**Hand-over after the visit to the ring mill**

The mill's own engineering workshop wants a gantry manipulator that lifts hot rolled steel rings off the conveyor and piles them for cooling. It will build two a year, one for each line, and look after them itself.

**Rings**
- Up to 5 t and 800 °C, 2.0 to 4.7 m outside diameter, 150 to 170 mm high.
- Conveyor and pile spacers leave 60 mm free under each rim.
- Undersides start 150 mm above the floor; piles reach 2.5 m.
- Each ring lies within 25 mm of the pile's centre.
- Its temperature is logged while it is carried.

**Duty**
- One ring every three minutes, two shifts a day, in scale dust.
- A ring must stay up if the supply fails.

**Site**
- Ring centres cover 9.5 m across the bay and 9 m along it.
- Two foundation strips lie 18.3 m apart between centres, each 17.5 m long. The hall's frame can take no load.
- Roof steel is at 12 m.
- Trucks cross both strips and need openings 4 m high and 2.5 m wide.
- The machine may weigh 45 t without a ring.
- Supply is 400 V three-phase, 55 kW of motors. The control cabinet is the mill's.

**Workshop**
- It cuts, welds, turns and bores, and buys plate and bar in 6 m lengths.
- Fitters want to change wheels, bearings and drives without cutting welds, using parts that a dealer stocks.

**Cost**
- 550,000 euros a machine for material, bought parts and hours, without foundations and cabinet.

---

## What a hot five-tonne ring asks for

The ring weighs 49 kN. A hot ring is rarely flat, so I let three supports carry it alone, at the 125% proof load: 5,000 × 9.81 × 1.25 / 3 = 20.4 kN, taken as 21 kN each. Lifting gear and ring hang at about 13 t (estimate), or 128 kN. With the trolley that makes about 20 t on the bridge.

| Question | Taken | Rejected, and why |
|---|---|---|
| Carry the bridge | Raised runway on its own columns | Legs on floor rails would sweep through the truck openings |
| Hold the ring | Feet under the rim | Magnets: steel loses its magnetism near 770 °C |
| How many feet | Six | Three stand 4.9 m apart round a 4.7 m ring, six stand 2.5 m apart, so it sags less |
| Set the diameter | A screw for each foot | One crank for all needs a 675 mm throw for the 1,350 mm stroke, and one jam stops all six |
| Steady the gripper | Guided mast | On 5 m of free rope, braking at 0.3 m/s² swings it 5,000 × 0.3 / 9.81 = 150 mm; 25 mm is allowed |

## Bridging 18.3 m over truck traffic

Five columns a side carry 400 × 500 × 10 box beams, their undersides at 4,585 mm. The gripper's 3.2 m radius and the columns' half width keep the mast 3,550 mm from either rail. The heaviest wheel then carries (20 × 14.75 / 18.3 + 7) × 9.81 / 2 = 113 kN, taken as 115 kN. In a 3,825 mm bay it bends the beam to 115,000 × 3,825 / 4 / 2.66 million mm³ = 41 N/mm².

A single girder would hang the mast to one side and twist. Two girders let it pass between them. Each is a welded box 1,200 mm deep with 12 mm flanges and 8 mm webs. Under 98 kN at midspan it sags 11 mm; half the depth would sag 58 mm. Diaphragms stand under the trolley rail every 400 mm.

The railing of the walkway along one girder is 1,101 mm high; 731 mm would miss the 1,100 mm of ISO 14122 by 369 mm. A push of 300 N on each metre bends a post to 300 × 1.54 × 1,070 / 4,240 mm³ = 117 N/mm². A middle rail leaves openings of 456 mm at most, and toe boards 100 mm high keep tools from sliding off. The two end boards are notched for the cables.

## One load on two ropes

A rack on the mast would have to carry 128 kN on a few teeth, in scale dust. I take a catalogue twin-drum winch with two 22 mm ropes. They hold the ends of a balance beam, which rocks 3° either way on a 70 mm measuring pin and evens out 50 mm of difference in rope length. The beam is 150 mm round and sees 64,000 × 475 / 278,000 mm³ = 109 N/mm² at its pin hole, so it is 42CrMo4.

Eight rollers on two levels, 1,400 mm apart, guide the 400 mm square mast. Braking 13 t at 0.3 m/s², about 5.2 m below them, puts 18 kN on a lower roller: 4.6 N/mm² on its two bushes. Jack bolts set the rollers to the welded mast. Four hooks under the girder flanges keep the trolley down if a finger strikes a pile.

## Feet that fit a 60 mm gap

Each foot is 20 mm thick and reaches 50 mm under the rim. With 21 kN on its very edge it sees 21,000 × 50 / 13,333 mm³ = 79 N/mm². The fingers are stainless 316. Grade 310S resists scaling better but costs more, and a ring hangs on them for only about a minute. The soles are 425 mm below the arms, which keeps the tallest ring 235 mm clear of them. A 6 mm mica pad separates finger and carriage, and each finger holds a thermocouple 120 mm above its foot.

A Tr60×9 screw moves each carriage. A ball screw would need less torque, but it costs more and runs back under load. This one locks itself: its lead angle is about 3°. Bronze shoes 360 mm long carry the finger at 21,000 / (2 × 360 × 50) = 0.58 N/mm² before tilting. Two opposed taper rollers at the arm's tip take the thrust.

## What each axis needs and gets

| Axis | Needed | Rated |
|---|---|---|
| Bridge | 35 t × 0.3 m/s² + 3 kN rolling = 13.5 kN | 4 × 1,000 N m / 0.25 m = 16 kN at 0.94 m/s |
| Trolley | 20 t × 0.2 m/s² + 2 kN = 6 kN | 2 × 560 N m / 0.1575 m = 7.1 kN at 0.59 m/s |
| Lift | 128 kN | 150 kN at 0.15 m/s |
| Finger | 5 t × 0.36 m/s² = 1.8 kN, if one finger holds the ring while bridge and trolley brake together | 5.1 N m × 5 × 2π × 0.33 / 9 mm = 5.9 kN, rated 5.8 kN at 42 mm/s |

## Two machines a year from plate and bar

At this number no casting pattern or press tool pays. Rolling, folding, milling and grinding are beyond the mill's workshop and must be bought from firms still to be asked.

| Pieces | Material | Process and what it asks |
|---|---|---|
| Columns, beams, rails, struts | S355 | Sawn stock, square or mitred |
| Girders, end trucks, trolley, mast, hub | S355 | Laser-cut and welded; bearing seats bored afterwards |
| Gripper rings | S355 box, 150 square | Rolled in three segments each |
| Arm beams, hoods | S235, 6 and 10 mm | Folded channels |
| Fingers | Stainless 316 | Sawn and cut, welded |
| Axles, roller pins, pinions | 42CrMo4 | Turned, seats ground |
| Bearing housings, caps | C45 | Turned |
| Slide shoes | Phosphor bronze | Milled |

Winch, gearmotors, crane wheels, bearings, lead screws, couplings, buffers and sensors are bought. The cost aim decides for the catalogue winch, trapezoidal screws, 316 fingers and flat-bar rails.

## Leads past a glowing ring

Four cables run through an energy chain to the bridge, and three go on through a second chain to the trolley. A loop feeds two 22 mm cables down inside the mast to a box in the hub. Glass-fibre sleeves cover the gripper's leads. Six hoses hang in loops to the moving fingers and carry the thermocouple leads.

## Building it, and taking it apart again

1. Anchor the columns; weld on beams and rails.
2. Set the end trucks on the rails and bolt the girders between them; weld in the two cross ties.
3. Pass the mast through the trolley, bolt on its cap, fit the winch, lower the trolley on to the girders and bolt on its hooks.
4. Weld the gripper frame on a flat bed. Bolt a finished arm into each hood with ten M16, add the motors, then bolt the frame to the mast with 24 M24.

The axle seats are open below, 144 mm wide for a 140 mm bearing, so with the frame jacked up (the trolley's only after its hooks are unbolted) a wheel set drops out whole, once any gearmotor and coupling hub and then the housings are off. An arm comes down alone after its motor, leads and ten bolts are removed.

## Check against the brief

| Target | Verdict |
|---|---|
| 5 t | To be tested at proof load; cold, the runway's 41 and the balance beam's 109 N/mm² stay below yields of 355 and about 500. A warped ring on two opposite feet bends each to 30,700 × 50 / 13,333 = 115 N/mm², below the 200 of cold 316 |
| Rings 2.0 to 4.7 m | Met: 1.74 to 5.3 m |
| Ring height 150 to 170 mm, 60 mm gap | Met: 235 mm left under the arms, 20 mm feet |
| 800 °C | Not shown: the foot's temperature decides what 79 to 115 N/mm² means. It has to be worked out, with the heat on arms, grease and seals, then tested; if 316 creeps, the foot must be thicker |
| Undersides from 150 mm, piles to 2.5 m | Met: foot tops down to 95 mm, soles up to 3.0 m |
| Within 25 mm | To be tested: 1 mm of roller play is about 5 mm at the feet |
| Temperature log | To be tested: the probe sits 1 mm behind the finger's face; if it lags, a sprung probe must replace it |
| Three minutes | Met by calculation: four lifts 78 s, two crossings 37 s, fingers and ramps about 20 s |
| Two shifts, in dust | Wear of nuts and shoes to be tested; at 320 rings a day, fatigue of the welds and the duty class of winch and ropes are still to be worked out |
| Supply failure | Feet carry the ring, screws lock, the winch has two brakes; to be tested |
| Area 9.5 × 9 m | Met: 11.0 × 10.4 m |
| Strips 18.3 m apart, 17.5 m long; no load on the hall | Met: base plates cover 15.56 m |
| Roof 12 m | Met: 10.6 m with the cable loop |
| Openings 4 × 2.5 m | Met: 4.58 × 2.9 m at the narrowest; stop-button leads cross on the floor in bought ducts that trucks can drive over (not in the model yet) |
| 45 t | Met: 39 t estimated, up to 43 t when the pieces are added up |
| 400 V, 55 kW | Met: 30 + 16 + 4.4 + 4.5 = 54.9 kW |
| 6 m lengths | Met, with only 10 mm left for squaring the ends: longest girder plate 5,990 mm |
| Service without cutting welds | No welds to cut. Dealer's parts: met for wheels, bearings and motors; missed for the finger gears, lead screws and their nuts, which are made to order. Before release the finger drive must be redrawn for screws turned from a dealer's Tr60×9 bar, stock bronze nuts and stock gears bored to fit, with a new seat for the dust seal and perhaps a deeper gear case. This has to be worked out from the dealer's sizes; the model still has the made-to-order parts |
| 550,000 euros | Not costed: quotes, material and hours have to be added up before anything is ordered |

Weak spots, all still open:
- The walkway has no way up: there is no ladder, and the railing closes both ends without a gate. Toward the girder there is no railing, only the girder's top 442 mm above the floor. Before release all three have to be worked out, together with the place where the bridge parks for service; the model doesn't have them. Until then anyone up there needs a harness, and after that anyone who climbs on to a girder, an end truck or the trolley, none of which has a railing.
- The arms hold by friction, so their joint faces must stay bare and degreased. The load at which they slip must be calculated before release.
- The shoes have 1 mm of play, which must also absorb the bow that welding leaves in the guides. If the first arm binds, its guides must be milled after welding.
- With the fingers in mid-stroke the hose loops hang about 195 mm below the arms, some 40 mm above the tallest ring's top. A limp hose would hang lower, and wider rings reach under the loops, so their height is to be tested at every diameter. Where they come too near, they need a support that holds them up.

design.py (build123d, millimetres) builds the pieces and their assembly, and ends with product, the parts list, where each made piece names the folder of its shop programs. Its other words: bodies: what moves as one, the first standing still; joins: how the copies of a body hold; joints: a tree, each at 0 in the pose drawn; stops: copies that meet at the end of a range; couples: gears, screws, belts and cables; cables: drawn only; order: each copy with the way it comes from, and how far; show: about six seconds of the product at work; stands: false if it is held, hung or bolted down; mounted: what a wall, door or bench holds; carries: the load of its use; yearly: how many are made in a year; spec: the ratings, loads, sizes and flows of such a product; drives: what moves each axis; tools: tool points with their payload. Part 1 of 5:

FILE: design.py
"""Overhead ring piling gantry manipulator: runway, double girder bridge, trolley, guided mast and six-arm star gripper."""
import math

from build123d import *


def box_section(w, h, wall):
    return {"type": "box", "w": w, "h": h, "wall": wall, "r": 1.5 * wall}


def ring_of(radius, count, first=0):
    return [(radius * math.cos(a), radius * math.sin(a)) for a in (math.radians(first + 360 * k / count) for k in range(count))]


def four(x, y):
    return [(x, y), (-x, y), (-x, -y), (x, -y)]


M6, M8, M10, M12, M16, M18, M20, M24, M30 = 6, 8, 10, 12, 16, 18, 20, 24, 30
CLEAR = {M6: 6.6, M8: 9, M10: 11, M12: 13.5, M16: 17.5, M20: 22, M24: 26}
COARSE = {M6: 1, M8: 1.25, M10: 1.5, M12: 1.75, M16: 2, M20: 2.5, M24: 3}
HEX_HEAD = {M6: (10, 4), M8: (13, 5.3), M10: (16, 6.4), M12: (18, 7.5), M16: (24, 10), M20: (30, 12.5), M24: (36, 15)}  # across flats, height
COUNTERBORE, COUNTERBORE_DEPTH = 26, 18  # for M16 socket screws
LOCK_WASHER = (30, 5)  # captive on the hood bolts
LEAD_IN = 1
PILOT_PLAY = 0.1
BEVEL, ROOT_FACE = 30, 2  # double V for the butt welds of the girder plates
EDGE_BREAK = 0.5  # ground off the cut edges that a hand meets, before painting
K6, P6, S6, N7 = 0.012, 0.04, 0.08, 0.02  # interference under a small bearing, an axle bearing or coupling hub and a wheel, and round a bearing cup
CORD, GROOVE_W, GROOVE_DEPTH = 2.5, 3.3, 2  # O-rings on the pilots, squeezed 18 %
RING_LEAD_IN, RING_LEAD_ANGLE = 2, 20  # at the mouth of each bore that an O-ring enters (ISO 3601-2)

# ---- Runway
SPAN, RIGHT_RAIL = 18300, 3950
MIDSPAN = RIGHT_RAIL - SPAN / 2
RAIL_X = (RIGHT_RAIL, RIGHT_RAIL - SPAN)
RUNWAY_START, BAY, BAYS = -4600, 3825, 4
RUNWAY_END = RUNWAY_START + BAYS * BAY
COLUMN, RUNWAY_BEAM = box_section(400, 400, 10), box_section(400, 500, 10)
COLUMN_CAP_W, COLUMN_CAP_T = 440, 20
COLUMN_Y = [RUNWAY_START + COLUMN_CAP_W / 2, *(RUNWAY_START + k * BAY for k in range(1, BAYS)), RUNWAY_END - COLUMN_CAP_W / 2]
BASE_W, BASE_T, ANCHOR_PITCH, ANCHOR_HOLE = 700, 25, 560, 30  # four M24 floor anchors
RUNWAY_Z = 4585
COLUMN_L = RUNWAY_Z - COLUMN_CAP_T - BASE_T
RUNWAY_TOP = RUNWAY_Z + RUNWAY_BEAM["h"]
RAIL, RAIL_LENGTHS = {"type": "rect", "w": 60, "h": 40}, 3
RAIL_PLATE = {"type": "rect", "w": 360, "h": 25}  # takes the wheel load out to the beam's webs
RAIL_SEAT = RUNWAY_TOP + RAIL_PLATE["h"]
STOP_W, STOP_H, STOP_T, STOP_FOOT, STOP_HEAD, STOP_GUSSET_AT = 340, 470, 20, 160, 50, 150
TRAY, TRAY_L, TRAY_Z, TRAY_GAP = {"type": "channel", "w": 250, "h": 60, "wall": 4}, 5600, RUNWAY_Z + 100, 480  # carries the energy chain
TRAY_X = RIGHT_RAIL + (RUNWAY_BEAM["w"] + TRAY["w"]) / 2
TAB_W, TAB_H, TAB_T, TAB_Y = 90, 330, 10, (3000, 9400)  # tabs on the runway beam
VENT = 20

# ---- Wheel sets, along their axle from the wheel's middle; the drive is on the plus side
BRIDGE_WHEEL, TROLLEY_WHEEL, WHEEL_FLANGE, WHEEL_W, WHEEL_HUB = 500, 315, 25, 130, 140
GUIDING_GROOVE, FLOATING_GROOVE, FLANK_TAPER = RAIL["w"] + 10, RAIL["w"] + 30, 1 / 10  # one rail guides, the other may stray 10 from the gauge
TRUCK_W, TRUCK_T, TRUCK_LID_T = 300, 20, 12
AXLE_SEAT, AXLE_COLLAR, AXLE_STUB = 90, 98, 60
AXLE_BEARING = (80, 140, 40)  # BS2-2216-2RS
AXLE_SHOULDER, AXLE_END, STUB_END, AXLE_FLOAT = 118, 180, 260, 0.5
WHEEL_KEY, STUB_KEY = (25, 14, 100, 9), (18, 11, 70, 7)  # DIN 6885: width, height, length, depth in the shaft
AXLE_BOX_D, AXLE_BOX_FLANGE, AXLE_BOX_IN, AXLE_BOX_T = 170, 240, 115, 20
AXLE_BOX_BOLTS = [ring_of(102, 1, angle)[0] for angle in range(-15, 196, 70)]
# The axle seats and the lantern flange are faced and bored in line after welding. The seats are open below, so that a wheel set goes in and out whole
AXLE_SEAT_D, AXLE_SEAT_T, AXLE_SEAT_MOUTH = 260, 23, AXLE_BEARING[1] + 4
AXLE_SEAT_FACE = TRUCK_W / 2 - TRUCK_T + AXLE_SEAT_T
CLAW_D, CLAW_HUB_D, CLAW_HUB_L, CLAW_GAP, CLAW_ROOT, CLAW_ANGLE, SPIDER_T, SPIDER_BORE = 135, 115, 75, 35, 90, 25, 26, 68  # jaw coupling size 65
HUB_SCREW_AT, HUB_SCREW_L, OUTPUT_PLAY = 20, 20, 0.02  # each hub has an M10 set screw over its key; the gearmotor's hub is a push fit
LANTERN_D, LANTERN_BORE, LANTERN_T, LANTERN_L, LANTERN_RIB_T, LANTERN_RIB_W = 420, 300, 23, 200, 30, 42
LANTERN_BOLTS = four(*ring_of(175, 1, 30)[0])
GEARMOTOR_AT, REDUCER_L = TRUCK_W / 2 + LANTERN_L + LANTERN_T, 210
BRIDGE_BUFFER, TROLLEY_BUFFER = (250, 250, M24), (160, 125, M16)  # diameter, length, stud
END_SENSOR_AT, END_SENSOR_L, END_SENSOR_OUT, SENSOR_NUT_T = (-100, 150), 80, 16, 5

# ---- Bridge
BRIDGE_AXLE_Z = RAIL_SEAT + RAIL["h"] + BRIDGE_WHEEL / 2
BRIDGE_WHEEL_Y, END_TRUCK_HALF, END_TRUCK_LOW, END_TRUCK_HIGH = 1600, 1900, -200, 300
END_TRUCK_FLOOR = 2560
GIRDER_Y, GIRDER_Z, GIRDER_W, GIRDER_H = 890, 5080, 350, 1200
FLANGE_T, WEB_T, WEB_OUT = 12, 8, 165
TOP_FLANGE_W = 400  # its inner edge stands 60 over the web, for the trolley's hold-down hooks
GIRDER_END_W, GIRDER_END_T, GIRDER_END_LOW = 480, 20, 230
GIRDER_HALF = (SPAN - TRUCK_W) / 2 - GIRDER_END_T
WEB_SEAM, END_SEAM, KNEE, KNEE_RISE, FLANGE_LENGTHS = 1460, 7450, 8200, 265, 3  # plates come 6 m long
KNEE_ANGLE = math.degrees(math.atan2(KNEE_RISE, GIRDER_HALF - KNEE))
KNEE_FLANGE, KNEE_L = {"type": "rect", "w": FLANGE_T, "h": GIRDER_W}, math.hypot(GIRDER_HALF - KNEE, KNEE_RISE)
TOP_FLANGE_L, BOTTOM_FLANGE_L = 2 * GIRDER_HALF / FLANGE_LENGTHS, 2 * KNEE / FLANGE_LENGTHS
DIAPHRAGM_X = [1600 * k for k in range(-5, 6)]
TROLLEY_RAIL_L, RAIL_BEARER_PITCH, SHORT_DIAPHRAGM_H = 4800, 400, 220  # a diaphragm stands under the rail every 400, and under each of its joints
TROLLEY_RAIL_HALF = RAIL_LENGTHS * TROLLEY_RAIL_L // 2
SHORT_DIAPHRAGM_X = [x for x in range(-TROLLEY_RAIL_HALF, TROLLEY_RAIL_HALF + 1, RAIL_BEARER_PITCH) if x not in DIAPHRAGM_X]
GIRDER_BOLTS = [(y, z) for y in (-205, 205) for z in (280, 375, 470, 565)]
GIRDER_TOP = GIRDER_Z + GIRDER_H
TIE, TIE_X, TIE_Z, TIE_PAD_W, TIE_PAD_T = box_section(160, 160, 8), (1940, 2 * MIDSPAN - 1940), 5320, 250, 12
TIE_L = 2 * (GIRDER_Y - WEB_OUT - TIE_PAD_T)
TRUNK, TRUNK_X, TRUNK_L, TRUNK_Z = box_section(100, 200, 4), 2380, 700, 5640
WALK_IN, WALK_W, WALK_Z, WALK_T, WALK_PANELS = -GIRDER_Y - WEB_OUT, 900, 5830, 8, 3
WALK_L = 2 * GIRDER_HALF / WALK_PANELS - 6
WALK_TRAY_X, WALK_TRAY_Y = -14000, -1240
WALK_END_BAR = {"type": "rect", "w": 12, "h": 80}  # carries each end of the floor
BRACKET_PITCH = 1620
BRACKET_X = [2800, *(1780 - k * BRACKET_PITCH for k in range(10))]
BRACKET_PAD_W, BRACKET_H, BRACKET_T, BRACKET_TIP, BRACKET_HEEL, BRACKET_FLANGE_W = 110, 330, 10, 40, 290, 60
BRACKET_PAD_T, BRACKET_FOOT_H, BRACKET_BOLTS = 12, 305, [(s * 42, z) for s in (-1, 1) for z in (-60, -230)]
BRACKET_FACE = BRACKET_PAD_T + BRACKET_T
BRACKET_L = WALK_W - BRACKET_FACE - 8
BRACKET_ANGLE = math.degrees(math.atan2(BRACKET_HEEL - BRACKET_TIP, BRACKET_L))
HANDRAIL = {"type": "tube", "d": 42.4, "wall": 4}
KNEE_RAIL = {"type": "tube", "d": 38, "wall": 2.6}
HANDRAIL_W, HANDRAIL_H, HANDRAIL_BEND, KNEE_RAIL_H = 3080, 1070, 90, 575
HANDRAIL_X, HANDRAIL_Y = BRACKET_X[1::2], WALK_IN - WALK_W + 35
POST_FOOT_L, POST_FOOT_W, POST_FOOT_T = 120, 80, 10
SHORT_HOOP_W, SHORT_HOOP_X, END_HOOP_X, END_HOOP_Y = 570, (-13130, -13825), (3400, -14110), -1410  # they close the far corner and both ends
TOE_BOARD = {"type": "rect", "w": 5, "h": 100}  # stands on the post feet, inside the posts
TOE_BOARD_L = (END_HOOP_X[0] - END_HOOP_X[1] + HANDRAIL["d"] / 2) / WALK_PANELS
END_TOE, CABLE_NOTCH = (-795, -5), (-390, -125, 70)  # across the walkway from the girder's web; the notch lets the cables through

# ---- Trolley
TROLLEY_AXLE_Z = GIRDER_TOP + RAIL["h"] + TROLLEY_WHEEL / 2
TROLLEY_WHEEL_X, TROLLEY_HALF, TROLLEY_LOW = 1250, 1610, -137.5
DECK_Z, DECK_T = 7100, 16
TROLLEY_HIGH = DECK_Z - DECK_T - TROLLEY_AXLE_Z
TROLLEY_FLOOR, MOTOR_DROP_Y, LEAD_DROP_X = 2040, 220, -200
DECK_HOLES = [(-TROLLEY_WHEEL_X, -MOTOR_DROP_Y)] + [(LEAD_DROP_X, s * GIRDER_Y) for s in (-1, 1)]
# Four hooks reach under the girders' top flanges and hold the trolley down, with 50 kN each, when a finger strikes a pile or lands on it
HOOK_X, HOOK_UP, HOOK_PLATE, HOOK_BOLTS = 900, TROLLEY_LOW + 130, (200, 240), four(65, 80)
HOOK_T, HOOK_SPINE, HOOK_JAW, HOOK_REACH, HOOK_TOE, HOOK_PLAY, HOOK_SIDE_PLAY = 30, 100, 70, 55, {"type": "rect", "w": 50, "h": 30}, 5, 15
CROSS_BEAM, CROSS_BEAM_X = box_section(200, 300, 8), (-1500, -720, 720, 1500)
CROSS_BEAM_L = 2 * GIRDER_Y - TRUCK_W
TOWER_POST, TOWER_POSTS = box_section(100, 100, 6), four(350, 350)
TOWER_W, TOWER_PANEL_T, TOWER_OPENING = 2 * TOWER_POSTS[0][0] + TOWER_POST["w"], 8, 230  # the rollers come out under the panels
GUIDE_PLATE_W, GUIDE_PLATE_T, MAST_WINDOW = 824, 25, 440
LIFT_SWITCHES = [(-380, 0), (380, 0)]
ROLLER_D, ROLLER_L, ROLLER_BORE, ROLLER_UP = 120, 380, 52, 74
BUSH = (50, 55, 40)
BUSH_FIT = 0.06
CHEEK_SLOT = (BUSH[0] + 6.2, BUSH[0] + 0.2)  # jack bolts set each roller to the welded mast, 3 either way
CHEEK_T, CHEEK_H, CHEEK_IN, CHEEK_OUT, ROLLER_PLAY = 30, 148, 226, 330, 0.5
CHEEK_AT = ROLLER_L / 2 + ROLLER_PLAY
JACK_SEAT, JACK_L = (18, 5, 24, 5), 60  # the bolt's tip stands in this seat, and keeps the pin from turning or leaving
CABLE_POST, CABLE_POST_L, CABLE_ARM_L, CABLE_ARM_Z, CABLE_HEAD, CABLE_HEAD_T = box_section(60, 60, 4), 430, 380, 6390, (190, 150), 8
BUNDLE_X, BUNDLE_TOP, BUNDLE_LANDS = -1600, 7030, (-1400, -1070)  # the trailing cables leave their chain, rise, and arch on to the deck
LOOP_POST, LOOP_POST_L, LOOP_POST_Y = box_section(80, 80, 5), 1900, -875  # holds the mast's cable loop clear of the winch
ROPE_D, ROPE_PITCH, ROPE_X, ROPE_WINDOW = 22, 24, 475, 150
WINCH_Y, WINCH_H, WINCH_PAD_T = 316, 380, 30  # the rope leaves the drum on the mast's middle
WINCH_Z = DECK_Z + WINCH_PAD_T + WINCH_H
WINCH_PAD_L, WINCH_PAD_W, WINCH_BOLT_Y = 760, 130, 330
WINCH_FEET_X = (-1540, -920, -720, 720)
WINCH_SHAFT, WINCH_MOTOR_X = 140, -1320

# ---- Mast
MAST_W, MAST_T, MAST_FLANGE_D, MAST_FLANGE_T, MAST_CAP_W, MAST_CAP_T = 400, 12, 1000, 40, 600, 25
MAST_BOLT_R, MAST_BOLT_COUNT = 450, 24
MAST_DOWEL, MAST_DOWELS, MAST_DOWEL_PLAY = (20, 70), ring_of(MAST_BOLT_R, 2, 90), 0.5  # they lead the star on to its bolt holes
MAST_CAP_BOLTS, MAST_CABLE_Y = four(140, 140), -130  # the cap comes off to let the mast down through the trolley
MAST_STRIP, MAST_STRIP_FROM = {"type": "rect", "w": 10, "h": 50}, 5520  # bright flats over the mast's corners, on which the rollers run
# The ropes hold the ends of a balance beam, which rocks on the load pin and so evens out 50 between their lengths
LOAD_PIN_Z, LOAD_PIN_D, LOAD_PIN_PLAY, LOAD_PIN_FROM, LOAD_PIN_TO = 5400, 70, 0.06, -105, 225
BALANCE_D, BALANCE_SWING, BALANCE_ROOM, BALANCE_WINDOW_H, TRUNNION_D = 150, 3, 152, 190, 100
PIVOT_CHEEK_H, PIVOT_CHEEK_T, PIN_KEEPER, PIN_KEEPER_T, PIN_KEEPER_IN, PIN_KEEPER_BOLTS = 150, 25, (140, 50), 10, 8, [(-45, 0), (45, 0)]
PIN_KEEPER_DROP, PIN_LEAD_DROP = (LOAD_PIN_D + PIN_KEEPER[1]) / 2 - PIN_KEEPER_IN, 200
ROPE_LINK_T, ROPE_LINK_EYE, ROPE_LINK_HEAD, ROPE_LINK_L = 40, 150, 100, 130
SOCKET_JAW, SOCKET_EAR, SOCKET_EAR_T, SOCKET_THROAT, SOCKET_H, SOCKET_PIN, SOCKET_HOLE = 44.5, 80, 20, 102, 191, 41.4, 42  # open spelter socket for 22 mm rope
SOCKET_HALF, SOCKET_NUT, SOCKET_PITCH, SOCKET_HEAD_T = SOCKET_JAW / 2 + SOCKET_EAR_T, (36, 55, 18), 4, 12  # its safety bolt: thread, across flats, height of the nut
BALANCE_SPACER_D, BALANCE_CAP_X, BALANCE_CAP_L, BALANCE_NOSE_L, BALANCE_TAP = 127, 560, 60, 25, 40
MAST_GUSSET_T, MAST_GUSSET_TO, CABLE_HOLE, POWER_CABLE, MAST_CABLE, CABLE_LANE = 20, 410, 100, 28, 22, 32

BRIDGE_RANGE, TROLLEY_RANGE, LIFT_RANGE = (-2250, 8350), (-10800, 400), (-2850, 200)
BRIDGE_STOPS = [end + s * (END_TRUCK_HALF + TRUCK_T + BRIDGE_BUFFER[1]) for end, s in zip(BRIDGE_RANGE, (-1, 1))]
TROLLEY_STOPS = [end + s * (TROLLEY_HALF + TRUCK_T + TROLLEY_BUFFER[1]) for end, s in zip(TROLLEY_RANGE, (-1, 1))]
RUNWAY_RAIL_L = (BRIDGE_STOPS[1] - BRIDGE_STOPS[0]) / RAIL_LENGTHS
GUIDE_PLATE_Z = LOAD_PIN_Z + BALANCE_D / 2 + LIFT_RANGE[1]
TOWER_POST_L = DECK_Z - DECK_T - GUIDE_PLATE_Z - GUIDE_PLATE_T
TOWER_PANEL_H = TOWER_POST_L - TOWER_OPENING
MAST_TOP = DECK_Z + CHEEK_H - LIFT_RANGE[0]

# ---- Arm: x is the radius, y across, z up from its underside
STAR_Z, STAR_TURN, ARM_COUNT = 3300, 14, 6
ARM_ROOT, ARM_TIP, ARM_W, ARM_H, END_T, END_H = 720, 2950, 690, 220, 20, 230
ARM_L, ARM_MID = ARM_TIP - ARM_ROOT - 2 * END_T, (ARM_ROOT + ARM_TIP) / 2
BEAM_W, BEAM_T, BEAM_BEND, BEAM_LID_H = 250, 6, 8, 32
BEAM_Y = (ARM_W - BEAM_W) / 2
SLOT_L, SLOT_W, SLOT_CORNER, SLOT_Z, SLOT_FRAME, SLOT_FRAME_T = 1960, 28, 4, 125, 20, 3
SLOT_SCREWS = [(x, s * (SLOT_W + SLOT_FRAME) / 2) for x in (-900, -300, 300, 900) for s in (-1, 1)]
SLOT_SCREW_HOLE = 7  # ISO 273 coarse, for the long row of screws
HOOD_W, HOOD_TOP, HOOD_T, HOOD_BEND = 550, 360, 10, 12
HOOD_GAP, HOOD_SHIM_T, HOOD_SHIM_H = 3, 2, 70  # the arm goes into its hood with room, is set on feelers, and is packed from the tip with shims to suit
HOOD_L, HOOD_H = ARM_L - 4, HOOD_TOP - ARM_H - HOOD_GAP
HOOD_BOLT_X, HOOD_BOLT_Z = [475 * k for k in range(-2, 3)], 285
HOOD_BOLT, HOOD_BOLT_L = M16, 30  # they hold the arm by friction: hood, shim and guide meet bare and degreased, and the bolts are drawn to 200 N m
HOOD_WINDOW, HOOD_WINDOW_X = (480, 300, 40), (-520, 60)
GUIDE, GUIDE_T, GUIDE_LEAD_IN = {"type": "angle", "w": 100, "h": 100, "wall": 15}, 14, 3  # milled inside, root radius and all, then stitch-welded while clamped to a gauge bar
GUIDE_Y, GUIDE_TOP = HOOD_W / 2 - HOOD_T - HOOD_SHIM_T, ARM_H + GUIDE_T
KEEPER, KEEPER_Y = box_section(30, 60, 3), 232  # holds the shoes down
LINK, LINK_Z, LINK_MITRE = {"type": "rect", "w": 10, "h": 130}, 80, 180 / ARM_COUNT
LINK_R = (ARM_ROOT + END_T / 2) * math.cos(math.pi / ARM_COUNT) + ARM_W / 2 * math.sin(math.pi / ARM_COUNT)
LINK_W = 2 * ((ARM_ROOT + END_T / 2) * math.sin(math.pi / ARM_COUNT) - ARM_W / 2 * math.cos(math.pi / ARM_COUNT))
LINK_GAP = 1  # each link is welded to one arm and butts against the next, so that an arm can be lowered alone
SWITCH_AT, SWITCH_SUNK, SWITCH_NUT_T = (224, 270), 1, 4

# ---- Carriage and finger
FINGER_R, CARRIAGE_L, STEM_W, CARRIAGE_TOP, WING_LOW, WING_Y, LEDGE_Y = 1970, 170, 180, 330, 240, 195, 212  # above the slot
SHOE_L, SHOE_PLAY, SHOE_SCREW_X, SHOE_SCREW_Z = 360, 1, (-35, 35), 264
SHOE_CHAMFER, SHOE_NIPPLE_X, NUT_NIPPLE_R, NIPPLE_THREAD, NIPPLE_TAP, GREASE_WAY = 3, 130, 40, 5.5, 8, 4  # greased through the hood's windows and the arm's slot
SHOE_W = GUIDE_Y - GUIDE_T - SHOE_PLAY - WING_Y
SHOE_H = HOOD_TOP - HOOD_T - KEEPER["h"] - SHOE_PLAY - GUIDE_TOP
FINGER_RANGE = (ARM_ROOT + END_T + SHOE_L / 2 - FINGER_R, ARM_TIP - END_T - SHOE_L / 2 - FINGER_R)
BARRIER_T, HEAD_H, FINGER_SCREWS, FINGER_TAP, LEAD_HOLE = 6, 60, four(48, 64), 28, 20  # the screws go down through the carriage's sole
SHANK, SOLE_Z, FOOT_W, FOOT_T = box_section(100, 160, 12), -425, 200, 20
SHANK_L = -HEAD_H - SOLE_Z - FOOT_T
PROBE_UP = 120
HOSE_ARM_BORE, HOSE_ARM_L, HOSE_ARM_THREAD = 12, 270, 20
CARRIAGE_T, STEM_T, CARRIAGE_TOP_T, SOLE_TOP = 20, 12, 15, BARRIER_T + 25
FRONT_T = 19  # the carriage's front is ground on both sides, since its thickness sets the nut's end room

# ---- Finger drive
SCREW_Z, SCREW_D, SCREW_LEAD, NUT_D, NUT_L, SCREW_WAY = 260, 60, 9, 100, 148.6, 70  # Tr60x9; the nut has 0.4 of end room in the carriage
NUT_FLOAT, NUT_GROOVE = 2, (13, 8)  # the nut finds the screw's line, and a set screw in its groove keeps it from turning
RETAINER_W, RETAINER_H, RETAINER_T, RETAINER_SCREW_Y = 170, 110, 10, 68
MODULE, PINION_TEETH, WHEEL_TEETH, BACKLASH = 4, 20, 100, 0.2
CENTRES = MODULE * (PINION_TEETH + WHEEL_TEETH) / 2
MOTOR_Z = SCREW_Z + CENTRES
TAPER_BEARING, ROOT_BEARING, COVER_BEARING, PINION_BEARING = (45, 85, 20.75), (40, 80, 18), (30, 62, 16), (20, 47, 14)  # 30209, 6208, 6206, 6204
SCREW_SEAL, DUST_SEAL, PINION_SEAL, BONDED_SEAL = (60, 85, 8), (55, 85, 8), (20, 35, 7), (12.7, 18, 1.5)
HOUSING_D, HOUSING_L, HOUSING_PILOT, HOUSING_PILOT_L, HOUSING_WAIST, OUTER_CUP = 170, 110, 110, 10, 76, 3020
HOUSING_BOLTS = ring_of(69, 4, 45)
CASE_AT = ARM_TIP + HOUSING_L
CASE_R, CASE_TOP_R, CASE_LIP, RIM_T, RIM_W, BACK_T, CASE_FLANGE_T, GASKET_T, COVER_T = 250, 130, 38, 6, 62, 12, 15, 1.5, 12
GASKET_SQUEEZED = 1.25
CASE_LEAN = math.degrees(math.asin((CASE_R - CASE_TOP_R) / CENTRES))
CASE_FLANGE_AT = CASE_AT + BACK_T + RIM_W
COVER_AT = CASE_FLANGE_AT + CASE_FLANGE_T + GASKET_SQUEEZED
COVER_FACE = COVER_AT + COVER_T
BOLT_EDGE = 16
LOW_BOLTS = [((CASE_R - BOLT_EDGE) * math.sin(a), (CASE_R - BOLT_EDGE) * math.cos(a)) for a in map(math.radians, range(70, 291, 20))]
TOP_BOLTS = [((CASE_TOP_R - BOLT_EDGE) * math.sin(a), CENTRES + (CASE_TOP_R - BOLT_EDGE) * math.cos(a)) for a in map(math.radians, range(-56, 57, 28))]
SIDE_BOLTS = [(s * ((CASE_R - BOLT_EDGE) * math.cos(a) - run * math.sin(a)), (CASE_R - BOLT_EDGE) * math.sin(a) + run * math.cos(a))
              for a in [math.radians(CASE_LEAN)] for s in (-1, 1) for run in (25, 88, 151)]
COVER_BOLTS = LOW_BOLTS + TOP_BOLTS + SIDE_BOLTS
CASE_DOWEL, HOUSING_DOWEL_AT, DOWEL_DEPTH = (8, 24), (69, 0), 16  # dowels clock the housing on the arm, the case on the housing and the cover on the case
COVER_DOWELS = [ring_of(CASE_R - BOLT_EDGE, 1, angle)[0] for angle in (-10, 190)]
OIL_PLUG_AT, DRAIN_AT, BREATHER_AT, PLUG_D = (160, 0), (0, -195), (0, CENTRES + 70), 20
LARGE_CAP_D, LARGE_CAP_T, LARGE_CAP_PILOT, LARGE_CAP_BOSS, LARGE_CAP_BOLTS = 160, 12, 80, 10, ring_of(62, 6, 90)
SMALL_CAP_D, SMALL_CAP_T, SMALL_CAP_PILOT, SMALL_CAP_BOLTS = 96, 10, 60, ring_of(39, 5, 90)
CAP_PILOT_L, CARTRIDGE_T, CARTRIDGE_BOLTS = 18, 14, ring_of(39, 3, -90)
CASE_LUG = [(60, 250), (160, 250), (160, 400), (75, 400)]
CASE_LUG_T, CASE_LUG_EYE = 10, (120, 360, 30)
CASE_RIB_L, CASE_RIB_H, CASE_RIB_TOE = 100, 50, 10
GEAR_AT, GEAR_W, GEAR_BORE, GEAR_KEY, GEAR_WINDOW, GEAR_WINDOWS = 3100, 25, 40, (12, 8, 22, 5), 90, ring_of(120, 6)
PULLER_HOLES = ring_of(60, 3, 30)
PINION_W, PINION_NECK, PINION_FROM = 31, 26, 2995
LOCK_NUT = (35, 52, 8)  # KM7
ROOT_BLOCK_W, ROOT_BLOCK_T, ROOT_BOSS_D, ROOT_BOSS_H, ROOT_PILOT_L, ROOT_FLOAT, ROOT_BOLTS = 140, 25, 96, 12, 8, 5, four(52, 52)
ROOT_COVER_D, ROOT_COVER_T, ROOT_COVER_BOLTS, ROOT_COVER_TAP = 112, 5, ring_of(46, 6), 13
ROOT_BEARING_AT, ROOT_COVER_AT = ARM_ROOT + ROOT_PILOT_L - ROOT_FLOAT - ROOT_BEARING[2], ARM_ROOT - ROOT_BLOCK_T - ROOT_BOSS_H
ROOT_CLIP = (37.5, 1.75, 1.85, 4.4)  # DIN 471 40 x 1.75
MOTOR_AT, MOTOR_H, MOTOR_SHAFT, MOTOR_KEY = 2935, 80, (19, 40), (6, 6, 30, 3.5)  # IEC 80 B3
MOTOR_FEET = [(x, y) for x in (-50, -150) for y in (-62.5, 62.5)]
MOTOR_SHIM, MOTOR_SHIM_T = (130, 150), 2  # chosen to bring the motor level with the pinion
STOOL_W, STOOL_L, STOOL_AT, STOOL_H = 200, 420, 2710, MOTOR_Z - MOTOR_H - MOTOR_SHIM_T - HOOD_TOP
GUARD_L, GUARD_H, GUARD_T, GUARD_BEND, GUARD_AT, GUARD_UP, GUARD_SCREW_X, GUARD_SCREW_Z = 150, 215, 2, 45, 2595, 10, (-50, 50), 25

# ---- Star frame
PAD_L, PAD_W, PAD_T, PAD_R, FRAME_GUSSET_TO, FRAME_GUSSET_H = 200, 500, 40, (885, 2320), 2490, 160
FRAME, FRAME_R, HUB_RING_R, RING_SEGMENTS = box_section(150, 150, 6), 2325, 895, 3
FRAME_LOW = HOOD_TOP + PAD_T
FRAME_TOP, FRAME_IN = FRAME_LOW + FRAME["h"], FRAME_R - FRAME["w"] / 2
SPOKE, SPOKE_FROM = box_section(120, 110, 5), HUB_RING_R + FRAME["w"] / 2
SPOKE_L = math.sqrt(FRAME_IN ** 2 - (SPOKE["w"] / 2) ** 2) - SPOKE_FROM
SPOKE_PLATE, SPOKE_TAB, SPOKE_PLATE_T = [(1790, -130), (2270, -310), (2270, 310), (1790, 130)], [(2170, -130), (2280, -300), (2280, 300), (2170, 130)], 10
HOSE_D, HOSE_DROP = 26, (2070, 155)
DRUM_R, DRUM_T, DRUM_LOW, DRUM_TOP, DRUM_LID_T, DRUM_FLOOR_IN = 930, 10, 1240, 1490, 12, 780
CORE, RIB_T = {"type": "tube", "d": 508, "wall": 12.5}, 12
RIB_H = DRUM_TOP - DRUM_LID_T - DRUM_LOW
SEAT_RING_IN, SEAT_RING_T = 400, 40
MAST_FLANGE_Z = STAR_Z + DRUM_TOP + SEAT_RING_T
MAST_L, MAST_STRIP_L = MAST_TOP - MAST_CAP_T - MAST_FLANGE_Z - MAST_FLANGE_T, MAST_TOP - MAST_CAP_T - MAST_STRIP_FROM
PIVOT_UP = LOAD_PIN_Z - MAST_FLANGE_Z - MAST_FLANGE_T
POST, POST_R = box_section(100, 120, 6), 876
POST_L, POST_OUT = DRUM_LOW - DRUM_LID_T - FRAME_TOP, POST_R + POST["w"] / 2
CHORD, CHORD_Z, CHORD_END, CHORD_CAP_T = box_section(120, 110, 6), 1260, 1795, 6
STRUT, OUTER_SLOPE, INNER_SLOPE, INNER_FOOT = box_section(100, 100, 5), 50, 45, 636
OUTER_STRUT_L = (CHORD_Z - FRAME_TOP) / math.sin(math.radians(OUTER_SLOPE))
INNER_STRUT_L = (CHORD_Z - INNER_FOOT) / math.sin(math.radians(INNER_SLOPE))
APEX_DROP, APEX_T = 135, 10
LUG_TURN, LUG_T, LUG_R, LUG_REACH, LUG_Z, SHACKLE_PIN = 31.5, 30, 55, 55, 475, 36

# ---- Electrics
HUB_BOX, DECK_BOX, BRIDGE_BOX, SUPPLY_BOX, BOX_WALL, BOX_LUG = (300, 250, 150), (500, 300, 130), (520, 240, 280), (300, 400, 200), 4, 20
PLUG_PITCH = 76  # the plug of a 28 cable is 52 across
DECK_BOX_AT, BOX_PANEL, BOX_PANEL_Z = (-750, -680), (380, 700), 1250
STOP_BUTTON_UP, STOP_BUTTON_SCREWS, STOP_PAD, COLUMN_STOP_Z, WALK_STOP_UP, WALK_STOP_POSTS = 290, [(-50, 0), (50, 0)], (130, 80), 1300, 480, (0, 3)
CHAIN_H, CHAIN_BAND_Y, CHAIN_SEAT, CHAIN_SEAT_T, CHAIN_FOOT_T = 50, 88, (120, 240), 12, 6
CHAIN_SCREWS = [(-CHAIN_SEAT[0] / 4, s * CHAIN_BAND_Y) for s in (-1, 1)]
BRIDGE_TOW_Y, TROLLEY_TOW_X, WALK_CHAIN_X, CHAIN_REACH = -420, -1900, -7300, (4900, 600)


# ================================================================ shapes that many pieces share
def plate(outline, thick, holes=(), windows=()):
    """Flat plate on z = 0. outline: corners, or (length, width) about the origin; holes: (centres, diameter); windows: (centres, length, width, corner radius)."""
    with BuildPart() as part:
        with BuildSketch():
            if isinstance(outline, Sketch):
                add(outline)
            elif isinstance(outline, tuple):
                Rectangle(*outline)
            else:
                Polygon(*outline, align=None)
            for centres, d in holes:
                with Locations(*centres):
                    Circle(d / 2, mode=Mode.SUBTRACT)
            for centres, length, width, radius in windows:
                with Locations(*centres):
                    RectangleRounded(length, width, radius, mode=Mode.SUBTRACT)
        extrude(amount=thick, dir=(0, 0, 1))
    return part.part


def broken(blank):
    """The plate with the edges of its outline and of its windows broken on both faces."""
    with BuildPart() as part:
        add(blank)
        for side in (0, -1):
            face = part.faces().sort_by(Axis.Z)[side]
            windows = [edge for wire in face.inner_wires() if len(wire.edges()) > 1 for edge in wire.edges()]
            chamfer([*face.outer_wire().edges(), *windows], EDGE_BREAK)
    return part.part


def bevelled(blank, ends):
    """The plate with a double V at its ends: (x, the way out)."""
    size = blank.bounding_box()
    middle, rise = size.max.Z / 2, (size.max.Z - ROOT_FACE) / 2
    with BuildPart() as part:
        add(blank)
        with BuildSketch(Plane.XZ):
            for x, out in ends:
                for s in (-1, 1):
                    Polygon((x, middle + s * ROOT_FACE / 2), (x, middle + s * middle), (x - out * rise * math.tan(math.radians(BEVEL)), middle + s * middle), align=None)
        extrude(amount=size.diagonal, both=True, mode=Mode.SUBTRACT)
    return part.part


def blind_tapped(blank, places, d, depth):
    """The piece with a tapped hole down from each place."""
    with BuildPart() as part:
        add(blank)
        with Locations(*places):
            Cylinder(d / 2, depth, align=(Align.CENTER, Align.CENTER, Align.MAX), mode=Mode.SUBTRACT)
            Cylinder((d - COARSE[d]) / 2, depth + 2 * COARSE[d], align=(Align.CENTER, Align.CENTER, Align.MAX), mode=Mode.SUBTRACT)
    return part.part


def box_screws(box):
    return four(box[0] / 2 + BOX_LUG, box[1] / 2 - BOX_WALL)


def oblong(x0, x1, y0, y1):
    return [(x0, y0), (x1, y0), (x1, y1), (x0, y1)]


def disc(d):
    with BuildSketch() as sketch:
        Circle(d / 2)
    return sketch.sketch


def profile(section):
    """The cross section of a rolled steel bar."""
    kind, w, h, wall = section["type"], section.get("w"), section.get("h"), section.get("wall")
    with BuildSketch() as sketch:
        if kind == "box":
            RectangleRounded(w, h, section["r"])
            RectangleRounded(w - 2 * wall, h - 2 * wall, section["r"] - wall, mode=Mode.SUBTRACT)
        elif kind == "tube":
            Circle(section["d"] / 2)
            Circle(section["d"] / 2 - wall, mode=Mode.SUBTRACT)
        elif kind == "angle":
            Polygon((0, 0), (w, 0), (w, wall), (wall, wall), (wall, h), (0, h), align=None)
        elif kind == "channel":
            Rectangle(w, h, align=(Align.CENTER, Align.MIN))
            with Locations((0, wall)):
                Rectangle(w - 2 * wall, h, align=(Align.CENTER, Align.MIN), mode=Mode.SUBTRACT)
        else:
            Rectangle(w, h)
    return sketch.sketch


def member(section, length, start=0, end=0):
    """A sawn length along z from 0; start and end are its mitres."""
    outline = profile(section)
    with BuildPart() as part:
        extrude(outline, amount=2 * length, both=True, dir=(0, 0, 1))
        for z, mitre, keep in ((0, start, Keep.TOP), (length, end, Keep.BOTTOM)):
            split(bisect_by=Plane(origin=(0, 0, z), z_dir=(-math.tan(math.radians(mitre)), 0, 1)), keep=keep)
    return part.part


def channel(length, width, height, thick, bend):
    """Folded U along x, its back on z = 0 and its legs up."""
    with BuildPart() as part:
        with BuildSketch(Plane.YZ) as outline:
            Rectangle(width, height, align=(Align.CENTER, Align.MIN))
            fillet(outline.vertices().group_by(Axis.Y)[0], bend + thick)
            with Locations((0, thick)):
                RectangleRounded(width - 2 * thick, 2 * height, bend, align=(Align.CENTER, Align.MIN), mode=Mode.SUBTRACT)
        extrude(amount=length / 2, both=True)
    return part.part


def steps(*rows):
    """A stepped contour (diameter, z), from rows of diameter, from, to."""
    return [(d, z) for d, z0, z1 in rows for z in (z0, z1)]


def led_in(contour, way, size=LEAD_IN, ends=(0, -1)):
    """The contour with a chamfer at its ends; way is -1 outside, 1 in a bore."""
    (d0, z0), (d1, z1) = contour[0], contour[-1]
    first = [(d0 + 2 * way * size, z0), (d0, z0 + size)] if 0 in ends else [(d0, z0)]
    last = [(d1, z1 - size), (d1 + 2 * way * size, z1)] if -1 in ends else [(d1, z1)]
    return first + contour[1:-1] + last


def turned(outside, bore=(), holes=()):
    """A piece of revolution about z from its two contours, with holes along z: (centres, diameter)."""
    with BuildPart() as part:
        for contour, mode in ((outside, Mode.ADD), (bore, Mode.SUBTRACT)):
            if contour:
                with BuildSketch(Plane.XZ):
                    Polygon((0, contour[0][1]), *dict.fromkeys((d / 2, z) for d, z in contour), (0, contour[-1][1]), align=None)
                revolve(axis=Axis.Z, mode=mode)
        for centres, d in holes:
            with BuildSketch(Plane.XY.offset(outside[0][1])):
                with Locations(*centres):
                    Circle(d / 2)
            extrude(amount=outside[-1][1] - outside[0][1], mode=Mode.SUBTRACT)
    return part.part


def grooved(blank, grooves):
    """The turned piece with grooves round it: (diameter, from, to)."""
    rings = [turned(steps((d + 10, z0, z1)), steps((d, z0, z1))) for d, z0, z1 in grooves]
    with BuildPart() as part:
        add(blank)
        add(rings, mode=Mode.SUBTRACT)
    return part.part


def seal_groove(pilot, z):
    return [(pilot - 2 * GROOVE_DEPTH, z - GROOVE_W / 2, z + GROOVE_W / 2)]


def ring_lead_ins(blank, mouths):
    """The plate with a lead-in for an O-ring at each mouth: (place, with z pointing out of the bore; diameter)."""
    flare = RING_LEAD_IN * math.tan(math.radians(RING_LEAD_ANGLE))
    with BuildPart() as part:
        add(blank)
        for place, d in mouths:
            with Locations(place):
                Cone(d / 2, d / 2 + flare, RING_LEAD_IN, align=(Align.CENTER, Align.CENTER, Align.MAX), mode=Mode.SUBTRACT)
    return part.part


def key_bar(key, shaft, z):
    """The room of a parallel key in the +x side of a shaft about z."""
    width, height, length, depth = key
    with BuildPart() as part:
        with BuildSketch(Plane(origin=(shaft / 2 - depth, 0, z), x_dir=(0, 0, 1), z_dir=(1, 0, 0))):
            SlotOverall(length, width)
        extrude(amount=height)
    return part.part


def keyway_top(key, shaft):
    return shaft / 2 - key[3] + key[1] + 0.3


def keywayed(hub, key, shaft):
    """The hub with a keyway right through its bore, toward +x."""
    with BuildPart() as part:
        add(hub)
        Box(keyway_top(key, shaft), key[0], 2000, align=(Align.MIN, Align.CENTER, Align.CENTER), mode=Mode.SUBTRACT)
    return part.part


def two_circles(big, small, apart):
    """The outline round two radii, the small one above the origin."""
    lean = math.asin((big - small) / apart)
    low, high = (big * math.cos(lean), big * math.sin(lean)), (small * math.cos(lean), apart + small * math.sin(lean))
    with BuildSketch() as sketch:
        with BuildLine():
            ThreePointArc((-low[0], low[1]), (0, -big), low)
            Line(low, high)
            ThreePointArc(high, (0, apart + small), (-high[0], high[1]))
            Line((-high[0], high[1]), (-low[0], low[1]))
        make_face()
    return sketch.sketch


def pear(inset=0):
    """The gear case's outline about the screw, drawn in by inset."""
    return two_circles(CASE_R - inset, CASE_TOP_R - inset, CENTRES)


def gear_outline(teeth):
    """A 20 degree involute spur gear; a tooth points along +x."""
    pitch, pressure = MODULE * teeth / 2, math.radians(20)
    base, root, tip = pitch * math.cos(pressure), pitch - 1.25 * MODULE, pitch + MODULE
    involute = lambda a: math.tan(a) - a
    half = lambda r: (math.pi * MODULE / 2 - BACKLASH) / (2 * pitch) + involute(pressure) - involute(math.acos(min(base / r, 1)))
    start, blend, edges = max(base, root), 0.4 * MODULE * (base > root), []
    for k in range(teeth):
        point = lambda r, side, aside=0, k=k: Vector(r, 0).rotate(Axis.Z, 360 * k / teeth + side * math.degrees(half(r) + aside / r))
        for side in (-1, 1):
            edges.append(Edge.make_three_point_arc(point(start, side), point(0.6 * start + 0.4 * tip, side), point(tip, side)))
            if start > root:
                edges.append(Edge.make_line(point(root + 1.4 * blend, side), point(start, side)))
                edges.append(Edge.make_three_point_arc(point(root + 1.4 * blend, side), point(root + 0.4 * blend, side, 0.3 * blend), point(root, side, blend)))
        edges += [Edge.make_three_point_arc(point(tip, -1), point(tip, 0), point(tip, 1)), Edge.make_line(point(root, 1, blend), point(root, -1, blend, k + 1))]
    return Face(Wire(edges))


# ================================================================ runway
def make_base_plate():
    return broken(plate((BASE_W, BASE_W), BASE_T, [(four(ANCHOR_PITCH / 2, ANCHOR_PITCH / 2), ANCHOR_HOLE), ([(0, 0)], ANCHOR_HOLE)]))


def make_column():
    return member(COLUMN, COLUMN_L)


def make_column_cap():
    return broken(plate((COLUMN_CAP_W, COLUMN_CAP_W), COLUMN_CAP_T))


def make_runway_beam():
    return member(RUNWAY_BEAM, BAY)


def make_runway_rail():
    return member(RAIL, RUNWAY_RAIL_L)


def make_rail_plate():
    return member(RAIL_PLATE, BAY)


def make_stop_plate():
    return broken(plate(oblong(-STOP_W / 2, STOP_W / 2, 0, STOP_H), STOP_T))


def make_stop_gusset():
    return plate([(0, 0), (STOP_FOOT, 0), (STOP_FOOT, STOP_H / 2), (STOP_HEAD, STOP_H), (0, STOP_H)], STOP_T)


def make_cable_tray():
    return member(TRAY, TRAY_L)


def make_runway_tab():
    return plate(oblong(0, TAB_W, 0, TAB_H), TAB_T)


# ================================================================ wheel sets of bridge and trolley
def truck_side(half, low, high, axle, holes=()):
    with BuildSketch() as outline:
        Polygon(*oblong(-half, half, low, high), align=None)
        with Locations((-axle, 0), (axle, 0)):
            Circle(AXLE_SEAT_D / 2 + PILOT_PLAY, mode=Mode.SUBTRACT)
            Rectangle(AXLE_SEAT_MOUTH + 6, -low, align=(Align.CENTER, Align.MAX), mode=Mode.SUBTRACT)
    return plate(outline.sketch, TRUCK_T, holes)


def make_axle_seat(bore=AXLE_BOX_D + PILOT_PLAY, thick=AXLE_SEAT_T):
    with BuildSketch() as outline:
        Circle(AXLE_SEAT_D / 2)
        Circle(bore / 2, mode=Mode.SUBTRACT)
        Rectangle(AXLE_SEAT_MOUTH, AXLE_SEAT_D, align=(Align.CENTER, Align.MAX), mode=Mode.SUBTRACT)
    return plate(outline.sketch, thick, [(AXLE_BOX_BOLTS, M16)])


def truck_end(low, high, buffer):
    return plate(oblong(-TRUCK_W / 2, TRUCK_W / 2, low, high), TRUCK_T, [([(0, 0)], buffer[2]), ([END_SENSOR_AT], M30)])


def make_end_truck_inner_side():
    bolts = [(s * GIRDER_Y + y, GIRDER_Z + z - BRIDGE_AXLE_Z) for s in (-1, 1) for y, z in GIRDER_BOLTS]
    return truck_side(END_TRUCK_HALF, END_TRUCK_LOW, END_TRUCK_HIGH, BRIDGE_WHEEL_Y, [(bolts, M20)])


def make_end_truck_outer_side():
    return broken(truck_side(END_TRUCK_HALF, END_TRUCK_LOW, END_TRUCK_HIGH, BRIDGE_WHEEL_Y))


def make_end_truck_lid():
    return broken(plate((2 * END_TRUCK_HALF, TRUCK_W - TRUCK_T), TRUCK_LID_T, [(box_screws(BRIDGE_BOX), M8), ([(0, s * END_SENSOR_AT[0]) for s in (-1, 1)], LEAD_HOLE)]))


def make_end_truck_floor():
    return plate((END_TRUCK_FLOOR, TRUCK_W - 2 * TRUCK_T), TRUCK_LID_T)


def make_end_truck_end():
    return truck_end(END_TRUCK_LOW, END_TRUCK_HIGH, BRIDGE_BUFFER)


def crane_wheel(tread, between_flanges):
    rim, hub, groove, over = WHEEL_W / 2, WHEEL_HUB / 2, between_flanges / 2, tread + 2 * WHEEL_FLANGE
    tip = groove + FLANK_TAPER * WHEEL_FLANGE
    outside = steps((150, -hub, -rim), (over, -rim, -tip), (tread, -groove, groove), (over, tip, rim), (150, rim, hub))
    return keywayed(turned(outside, led_in(steps((AXLE_SEAT, -hub, hub)), 1)), WHEEL_KEY, AXLE_SEAT)


def make_bridge_wheel():
    return crane_wheel(BRIDGE_WHEEL, GUIDING_GROOVE)


def make_wide_bridge_wheel():
    return crane_wheel(BRIDGE_WHEEL, FLOATING_GROOVE)


def make_trolley_wheel():
    return crane_wheel(TROLLEY_WHEEL, GUIDING_GROOVE)


def make_wide_trolley_wheel():
    return crane_wheel(TROLLEY_WHEEL, FLOATING_GROOVE)


AXLE_ROWS = [(AXLE_BEARING[0] + P6, -AXLE_END, -AXLE_SHOULDER), (AXLE_SEAT + S6, -AXLE_SHOULDER, WHEEL_HUB / 2), (AXLE_COLLAR, WHEEL_HUB / 2, 90),
             (AXLE_SEAT, 90, AXLE_SHOULDER), (AXLE_BEARING[0] + P6, AXLE_SHOULDER, AXLE_END)]
IDLE_AXLE = led_in(steps(*AXLE_ROWS), -1)
DRIVE_AXLE = led_in(steps(*AXLE_ROWS, (AXLE_STUB + P6, AXLE_END, STUB_END)), -1)
STUB_KEY_Z = (AXLE_END + STUB_END) / 2


def make_idle_axle():
    blank, seat = turned(IDLE_AXLE), key_bar(WHEEL_KEY, AXLE_SEAT, 0)
    with BuildPart() as axle:
        add(blank)
        add(seat, mode=Mode.SUBTRACT)
    return axle.part

def make_drive_axle():
    blank, seats = turned(DRIVE_AXLE), [key_bar(WHEEL_KEY, AXLE_SEAT, 0), key_bar(STUB_KEY, AXLE_STUB, STUB_KEY_Z)]
    with BuildPart() as axle:
        add(blank)
        add(seats, mode=Mode.SUBTRACT)
    return axle.part


AXLE_SPACER = (led_in(steps((AXLE_COLLAR, -AXLE_SHOULDER, -WHEEL_HUB / 2)), -1), led_in(steps((AXLE_SEAT + 0.2, -AXLE_SHOULDER, -WHEEL_HUB / 2)), 1))


def make_axle_spacer():
    return turned(*AXLE_SPACER)


def make_wheel_key():
    return key_bar(WHEEL_KEY, AXLE_SEAT, 0)


def make_stub_key():
    return key_bar(STUB_KEY, AXLE_STUB, STUB_KEY_Z)


AXLE_BOX_FACE, AXLE_BOX_SHOULDER = AXLE_SEAT_FACE + AXLE_BOX_T, AXLE_SHOULDER + AXLE_BEARING[2] + AXLE_FLOAT
AXLE_BOX = (led_in(steps((AXLE_BOX_D, AXLE_BOX_IN, AXLE_SEAT_FACE), (AXLE_BOX_FLANGE, AXLE_SEAT_FACE, AXLE_BOX_FACE), (AXLE_BOX_D, AXLE_BOX_FACE, AXLE_END - 2)), -1),
            led_in(steps((AXLE_BEARING[1] + 0.02, AXLE_BOX_IN, AXLE_BOX_SHOULDER), (126, AXLE_BOX_SHOULDER, 164), (AXLE_BEARING[0] + 1, 164, AXLE_END - 2)), 1))


def make_axle_box():
    return turned(*AXLE_BOX, holes=[(AXLE_BOX_BOLTS, CLEAR[M16])])


def claws(count):
    """Where the claws of a travel coupling stand: four of one hub, or all eight."""
    half = CLAW_D * math.tan(math.radians(CLAW_ANGLE / 2))
    with BuildSketch() as sketch:
        with PolarLocations(0, count, 22.5):
            Polygon((CLAW_ROOT / 4, -half * CLAW_ROOT / 4 / CLAW_D), (CLAW_D, -half), (CLAW_D, half), (CLAW_ROOT / 4, half * CLAW_ROOT / 4 / CLAW_D), align=None)
        Circle(CLAW_D / 2, mode=Mode.INTERSECT)
        Circle(CLAW_ROOT / 2, mode=Mode.SUBTRACT)
    return sketch.sketch


def make_coupling_hub():
    blank = keywayed(turned(steps((CLAW_HUB_D, 0, 47), (CLAW_D, 47, CLAW_HUB_L)), led_in(steps((AXLE_STUB, 0, CLAW_HUB_L)), 1)), STUB_KEY, AXLE_STUB)
    section = Pos(0, 0, CLAW_HUB_L) * claws(4)
    with BuildPart() as hub:
        add(blank)
        extrude(section, amount=(CLAW_GAP + SPIDER_T) / 2, dir=(0, 0, 1))
        with BuildSketch(Plane.YZ):
            with Locations((0, HUB_SCREW_AT)):
                Circle(M10 / 2)
        extrude(amount=CLAW_HUB_D, mode=Mode.SUBTRACT)
    return hub.part


def make_coupling_spider():
    return plate(disc(CLAW_D) - claws(8), SPIDER_T, [([(0, 0)], SPIDER_BORE)])


def make_lantern_flange():
    return plate(disc(LANTERN_D), LANTERN_T, [([(0, 0)], LANTERN_BORE + PILOT_PLAY), (LANTERN_BOLTS, M16)])


def make_lantern_rib():
    foot = AXLE_SEAT_D / 2 + 6
    return plate([(foot, 0), (foot + LANTERN_RIB_W, 0), (LANTERN_D / 2 - 5, LANTERN_L), (LANTERN_BORE / 2 + 5, LANTERN_L)], LANTERN_RIB_T)


def finned_motor(d, length, cowl, box):
    """A three-phase motor along z from its flange on z = 0, the terminal box toward +y."""
    with BuildPart() as motor:
        Cylinder(0.56 * d, 0.06 * d, align=(Align.CENTER, Align.CENTER, Align.MIN))
        Cylinder(0.43 * d, length - cowl, align=(Align.CENTER, Align.CENTER, Align.MIN))
        with BuildSketch(Plane.XY.offset(0.15 * d)):
            with PolarLocations(0.45 * d, 24):
                Rectangle(0.1 * d, 0.025 * d)
        extrude(amount=length - cowl - 0.15 * d)
        with Locations((0, 0, length - cowl)):
            Cylinder(0.51 * d, cowl, align=(Align.CENTER, Align.CENTER, Align.MIN))
        chamfer(motor.edges().group_by(Axis.Z)[-1], 0.06 * d)
        with Locations((0, 0.55 * d, 0.2 * d + box / 2)):
            Box(box, 0.35 * d, box)
    return motor.part


def make_travel_reducer():
    with BuildPart() as case:
        Cylinder(200, 20, align=(Align.CENTER, Align.CENTER, Align.MIN))
        Cylinder(LANTERN_BORE / 2, 5, align=(Align.CENTER, Align.CENTER, Align.MAX))
        with BuildSketch(Plane.XY.offset(20)):
            with Locations((0, 15)):
                RectangleRounded(250, 320, 50)
        with BuildSketch(Plane.XY.offset(170)):
            RectangleRounded(240, 260, 60)
        loft()
        with Locations((0, 0, 170)):
            Cylinder(110, REDUCER_L - 170, align=(Align.CENTER, Align.CENTER, Align.MIN))
        with Locations(Location((0, 160, 140), (0, 90, 0))):
            Torus(24, 7)  # lifting eye
        with Locations((0, 0, 100)):
            Box(262, 90, 70)  # inspection covers
        with Locations(*LANTERN_BOLTS):
            Cylinder(CLEAR[M16] / 2, 40, mode=Mode.SUBTRACT)
        Cylinder(AXLE_STUB / 2 + 0.05, 200, mode=Mode.SUBTRACT)
        with Locations((0, 0, 60)):
            Cylinder(60.05, 40.2, mode=Mode.SUBTRACT)
    return case.part


def make_travel_output():
    out = GEARMOTOR_AT - AXLE_END - CLAW_HUB_L - CLAW_GAP
    blank = turned(led_in(steps((AXLE_STUB - OUTPUT_PLAY, -out, -5), (AXLE_STUB, -5, 40), (120, 40, 80), (AXLE_STUB, 80, 99)), -1, ends=[0]))
    key = key_bar(STUB_KEY, AXLE_STUB, CLAW_HUB_L / 2 - out)
    with BuildPart() as shaft:
        add(blank)
        add(key)
    return shaft.part


def make_bridge_motor():
    return finned_motor(245, 340, 100, 110)


def make_trolley_motor():
    return finned_motor(205, 320, 100, 100)


def cellular_buffer(d, length, stud):
    return turned([*steps((stud, -TRUCK_T, 0)), (d, 0), (d, 0.85 * length), (0.7 * d, length)])


def make_bridge_buffer():
    return cellular_buffer(*BRIDGE_BUFFER)


def make_buffer():
    return cellular_buffer(*TROLLEY_BUFFER)


def make_end_sensor():
    """Barrel sensor M30 x 1.5; its face is on z = 0."""
    return turned(steps((M30, 0, END_SENSOR_L - 10), (14, END_SENSOR_L - 10, END_SENSOR_L)))


# ================================================================ girders and walkway
BUTTS = {"Top flange": [(-TOP_FLANGE_L / 2, -1), (TOP_FLANGE_L / 2, 1)], "Bottom flange": [(-BOTTOM_FLANGE_L / 2, -1), (BOTTOM_FLANGE_L / 2, 1)],
         "Middle web": [(-WEB_SEAM, -1), (WEB_SEAM, 1)], "Long web": [(WEB_SEAM, -1), (END_SEAM, 1)], "End web": [(END_SEAM, -1)]}
GIRDER_PLATES = {"Top flange": ((TOP_FLANGE_L, TOP_FLANGE_W), FLANGE_T), "Bottom flange": ((BOTTOM_FLANGE_L, GIRDER_W), FLANGE_T),
                 "Middle web": (oblong(-WEB_SEAM, WEB_SEAM, FLANGE_T, GIRDER_H - FLANGE_T), WEB_T), "Long web": (oblong(WEB_SEAM, END_SEAM, FLANGE_T, GIRDER_H - FLANGE_T), WEB_T),
                 "End web": ([(END_SEAM, FLANGE_T), (KNEE, FLANGE_T), (GIRDER_HALF, FLANGE_T + KNEE_RISE), (GIRDER_HALF, GIRDER_H - FLANGE_T), (END_SEAM, GIRDER_H - FLANGE_T)], WEB_T)}

FLANGES = ("Top flange", "Bottom flange")  # their long edges stand free; all edges of the webs lie in welds


def girder_plate(name):
    blank = plate(*GIRDER_PLATES[name])
    return bevelled(broken(blank) if name in FLANGES else blank, BUTTS[name])


def make_top_flange():
    return girder_plate("Top flange")


def make_bottom_flange():
    return girder_plate("Bottom flange")


def make_knee_flange():
    return member(KNEE_FLANGE, KNEE_L, -KNEE_ANGLE, -KNEE_ANGLE)


def make_middle_web():
    return girder_plate("Middle web")


def make_long_web():
    return girder_plate("Long web")


def make_end_web():
    return girder_plate("End web")


def make_diaphragm():
    half = WEB_OUT - WEB_T
    return plate(oblong(-half, half, FLANGE_T + 40, GIRDER_H - FLANGE_T), WEB_T, windows=[([(0, GIRDER_H / 2)], 170, 760, 60)])


def make_short_diaphragm():
    half = WEB_OUT - WEB_T
    return plate(oblong(-half, half, GIRDER_H - FLANGE_T - SHORT_DIAPHRAGM_H, GIRDER_H - FLANGE_T), WEB_T)


def make_girder_end_plate():
    return broken(plate(oblong(-GIRDER_END_W / 2, GIRDER_END_W / 2, GIRDER_END_LOW, GIRDER_H), GIRDER_END_T, [(GIRDER_BOLTS, CLEAR[M20]), ([(0, GIRDER_H - 200)], VENT)]))


def make_trolley_rail():
    return member(RAIL, TROLLEY_RAIL_L)


def make_tie_pad():
    return plate((TIE_PAD_W, TIE_PAD_W), TIE_PAD_T)


def make_girder_tie():
    return member(TIE, TIE_L)


def make_cable_trunk():
    return member(TRUNK, TRUNK_L)


def make_walkway_panel():
    return broken(plate((WALK_L, WALK_W), WALK_T))


def make_walkway_end_bar():
    return member(WALK_END_BAR, WALK_W)


def make_bracket_pad():
    return plate(oblong(-BRACKET_PAD_W / 2, BRACKET_PAD_W / 2, -BRACKET_H, 0), BRACKET_PAD_T, [(BRACKET_BOLTS, M10)])


def make_bracket_foot():
    return plate(oblong(-BRACKET_PAD_W / 2, BRACKET_PAD_W / 2, -BRACKET_FOOT_H, 0), BRACKET_T, [(BRACKET_BOLTS, CLEAR[M10])])


def make_bracket_web():
    return plate([(0, -BRACKET_HEEL), (BRACKET_L, -BRACKET_TIP), (BRACKET_L, 0), (0, 0)], BRACKET_T)


def make_bracket_flange():
    return plate(oblong(0, math.hypot(BRACKET_L, BRACKET_HEEL - BRACKET_TIP), -BRACKET_FLANGE_W / 2, BRACKET_FLANGE_W / 2), WEB_T)


def make_post_foot():
    return plate((POST_FOOT_L, POST_FOOT_W), POST_FOOT_T)


def hoop_of(width):
    half, tube = width / 2, profile(HANDRAIL)
    with BuildPart() as hoop:
        with BuildLine() as path:
            FilletPolyline((-half, 0, 0), (-half, 0, HANDRAIL_H), (half, 0, HANDRAIL_H), (half, 0, 0), radius=HANDRAIL_BEND)
        sweep(Pos(-half, 0, 0) * tube, path=path.line)
    return hoop.part


def make_handrail_hoop():
    return hoop_of(HANDRAIL_W)
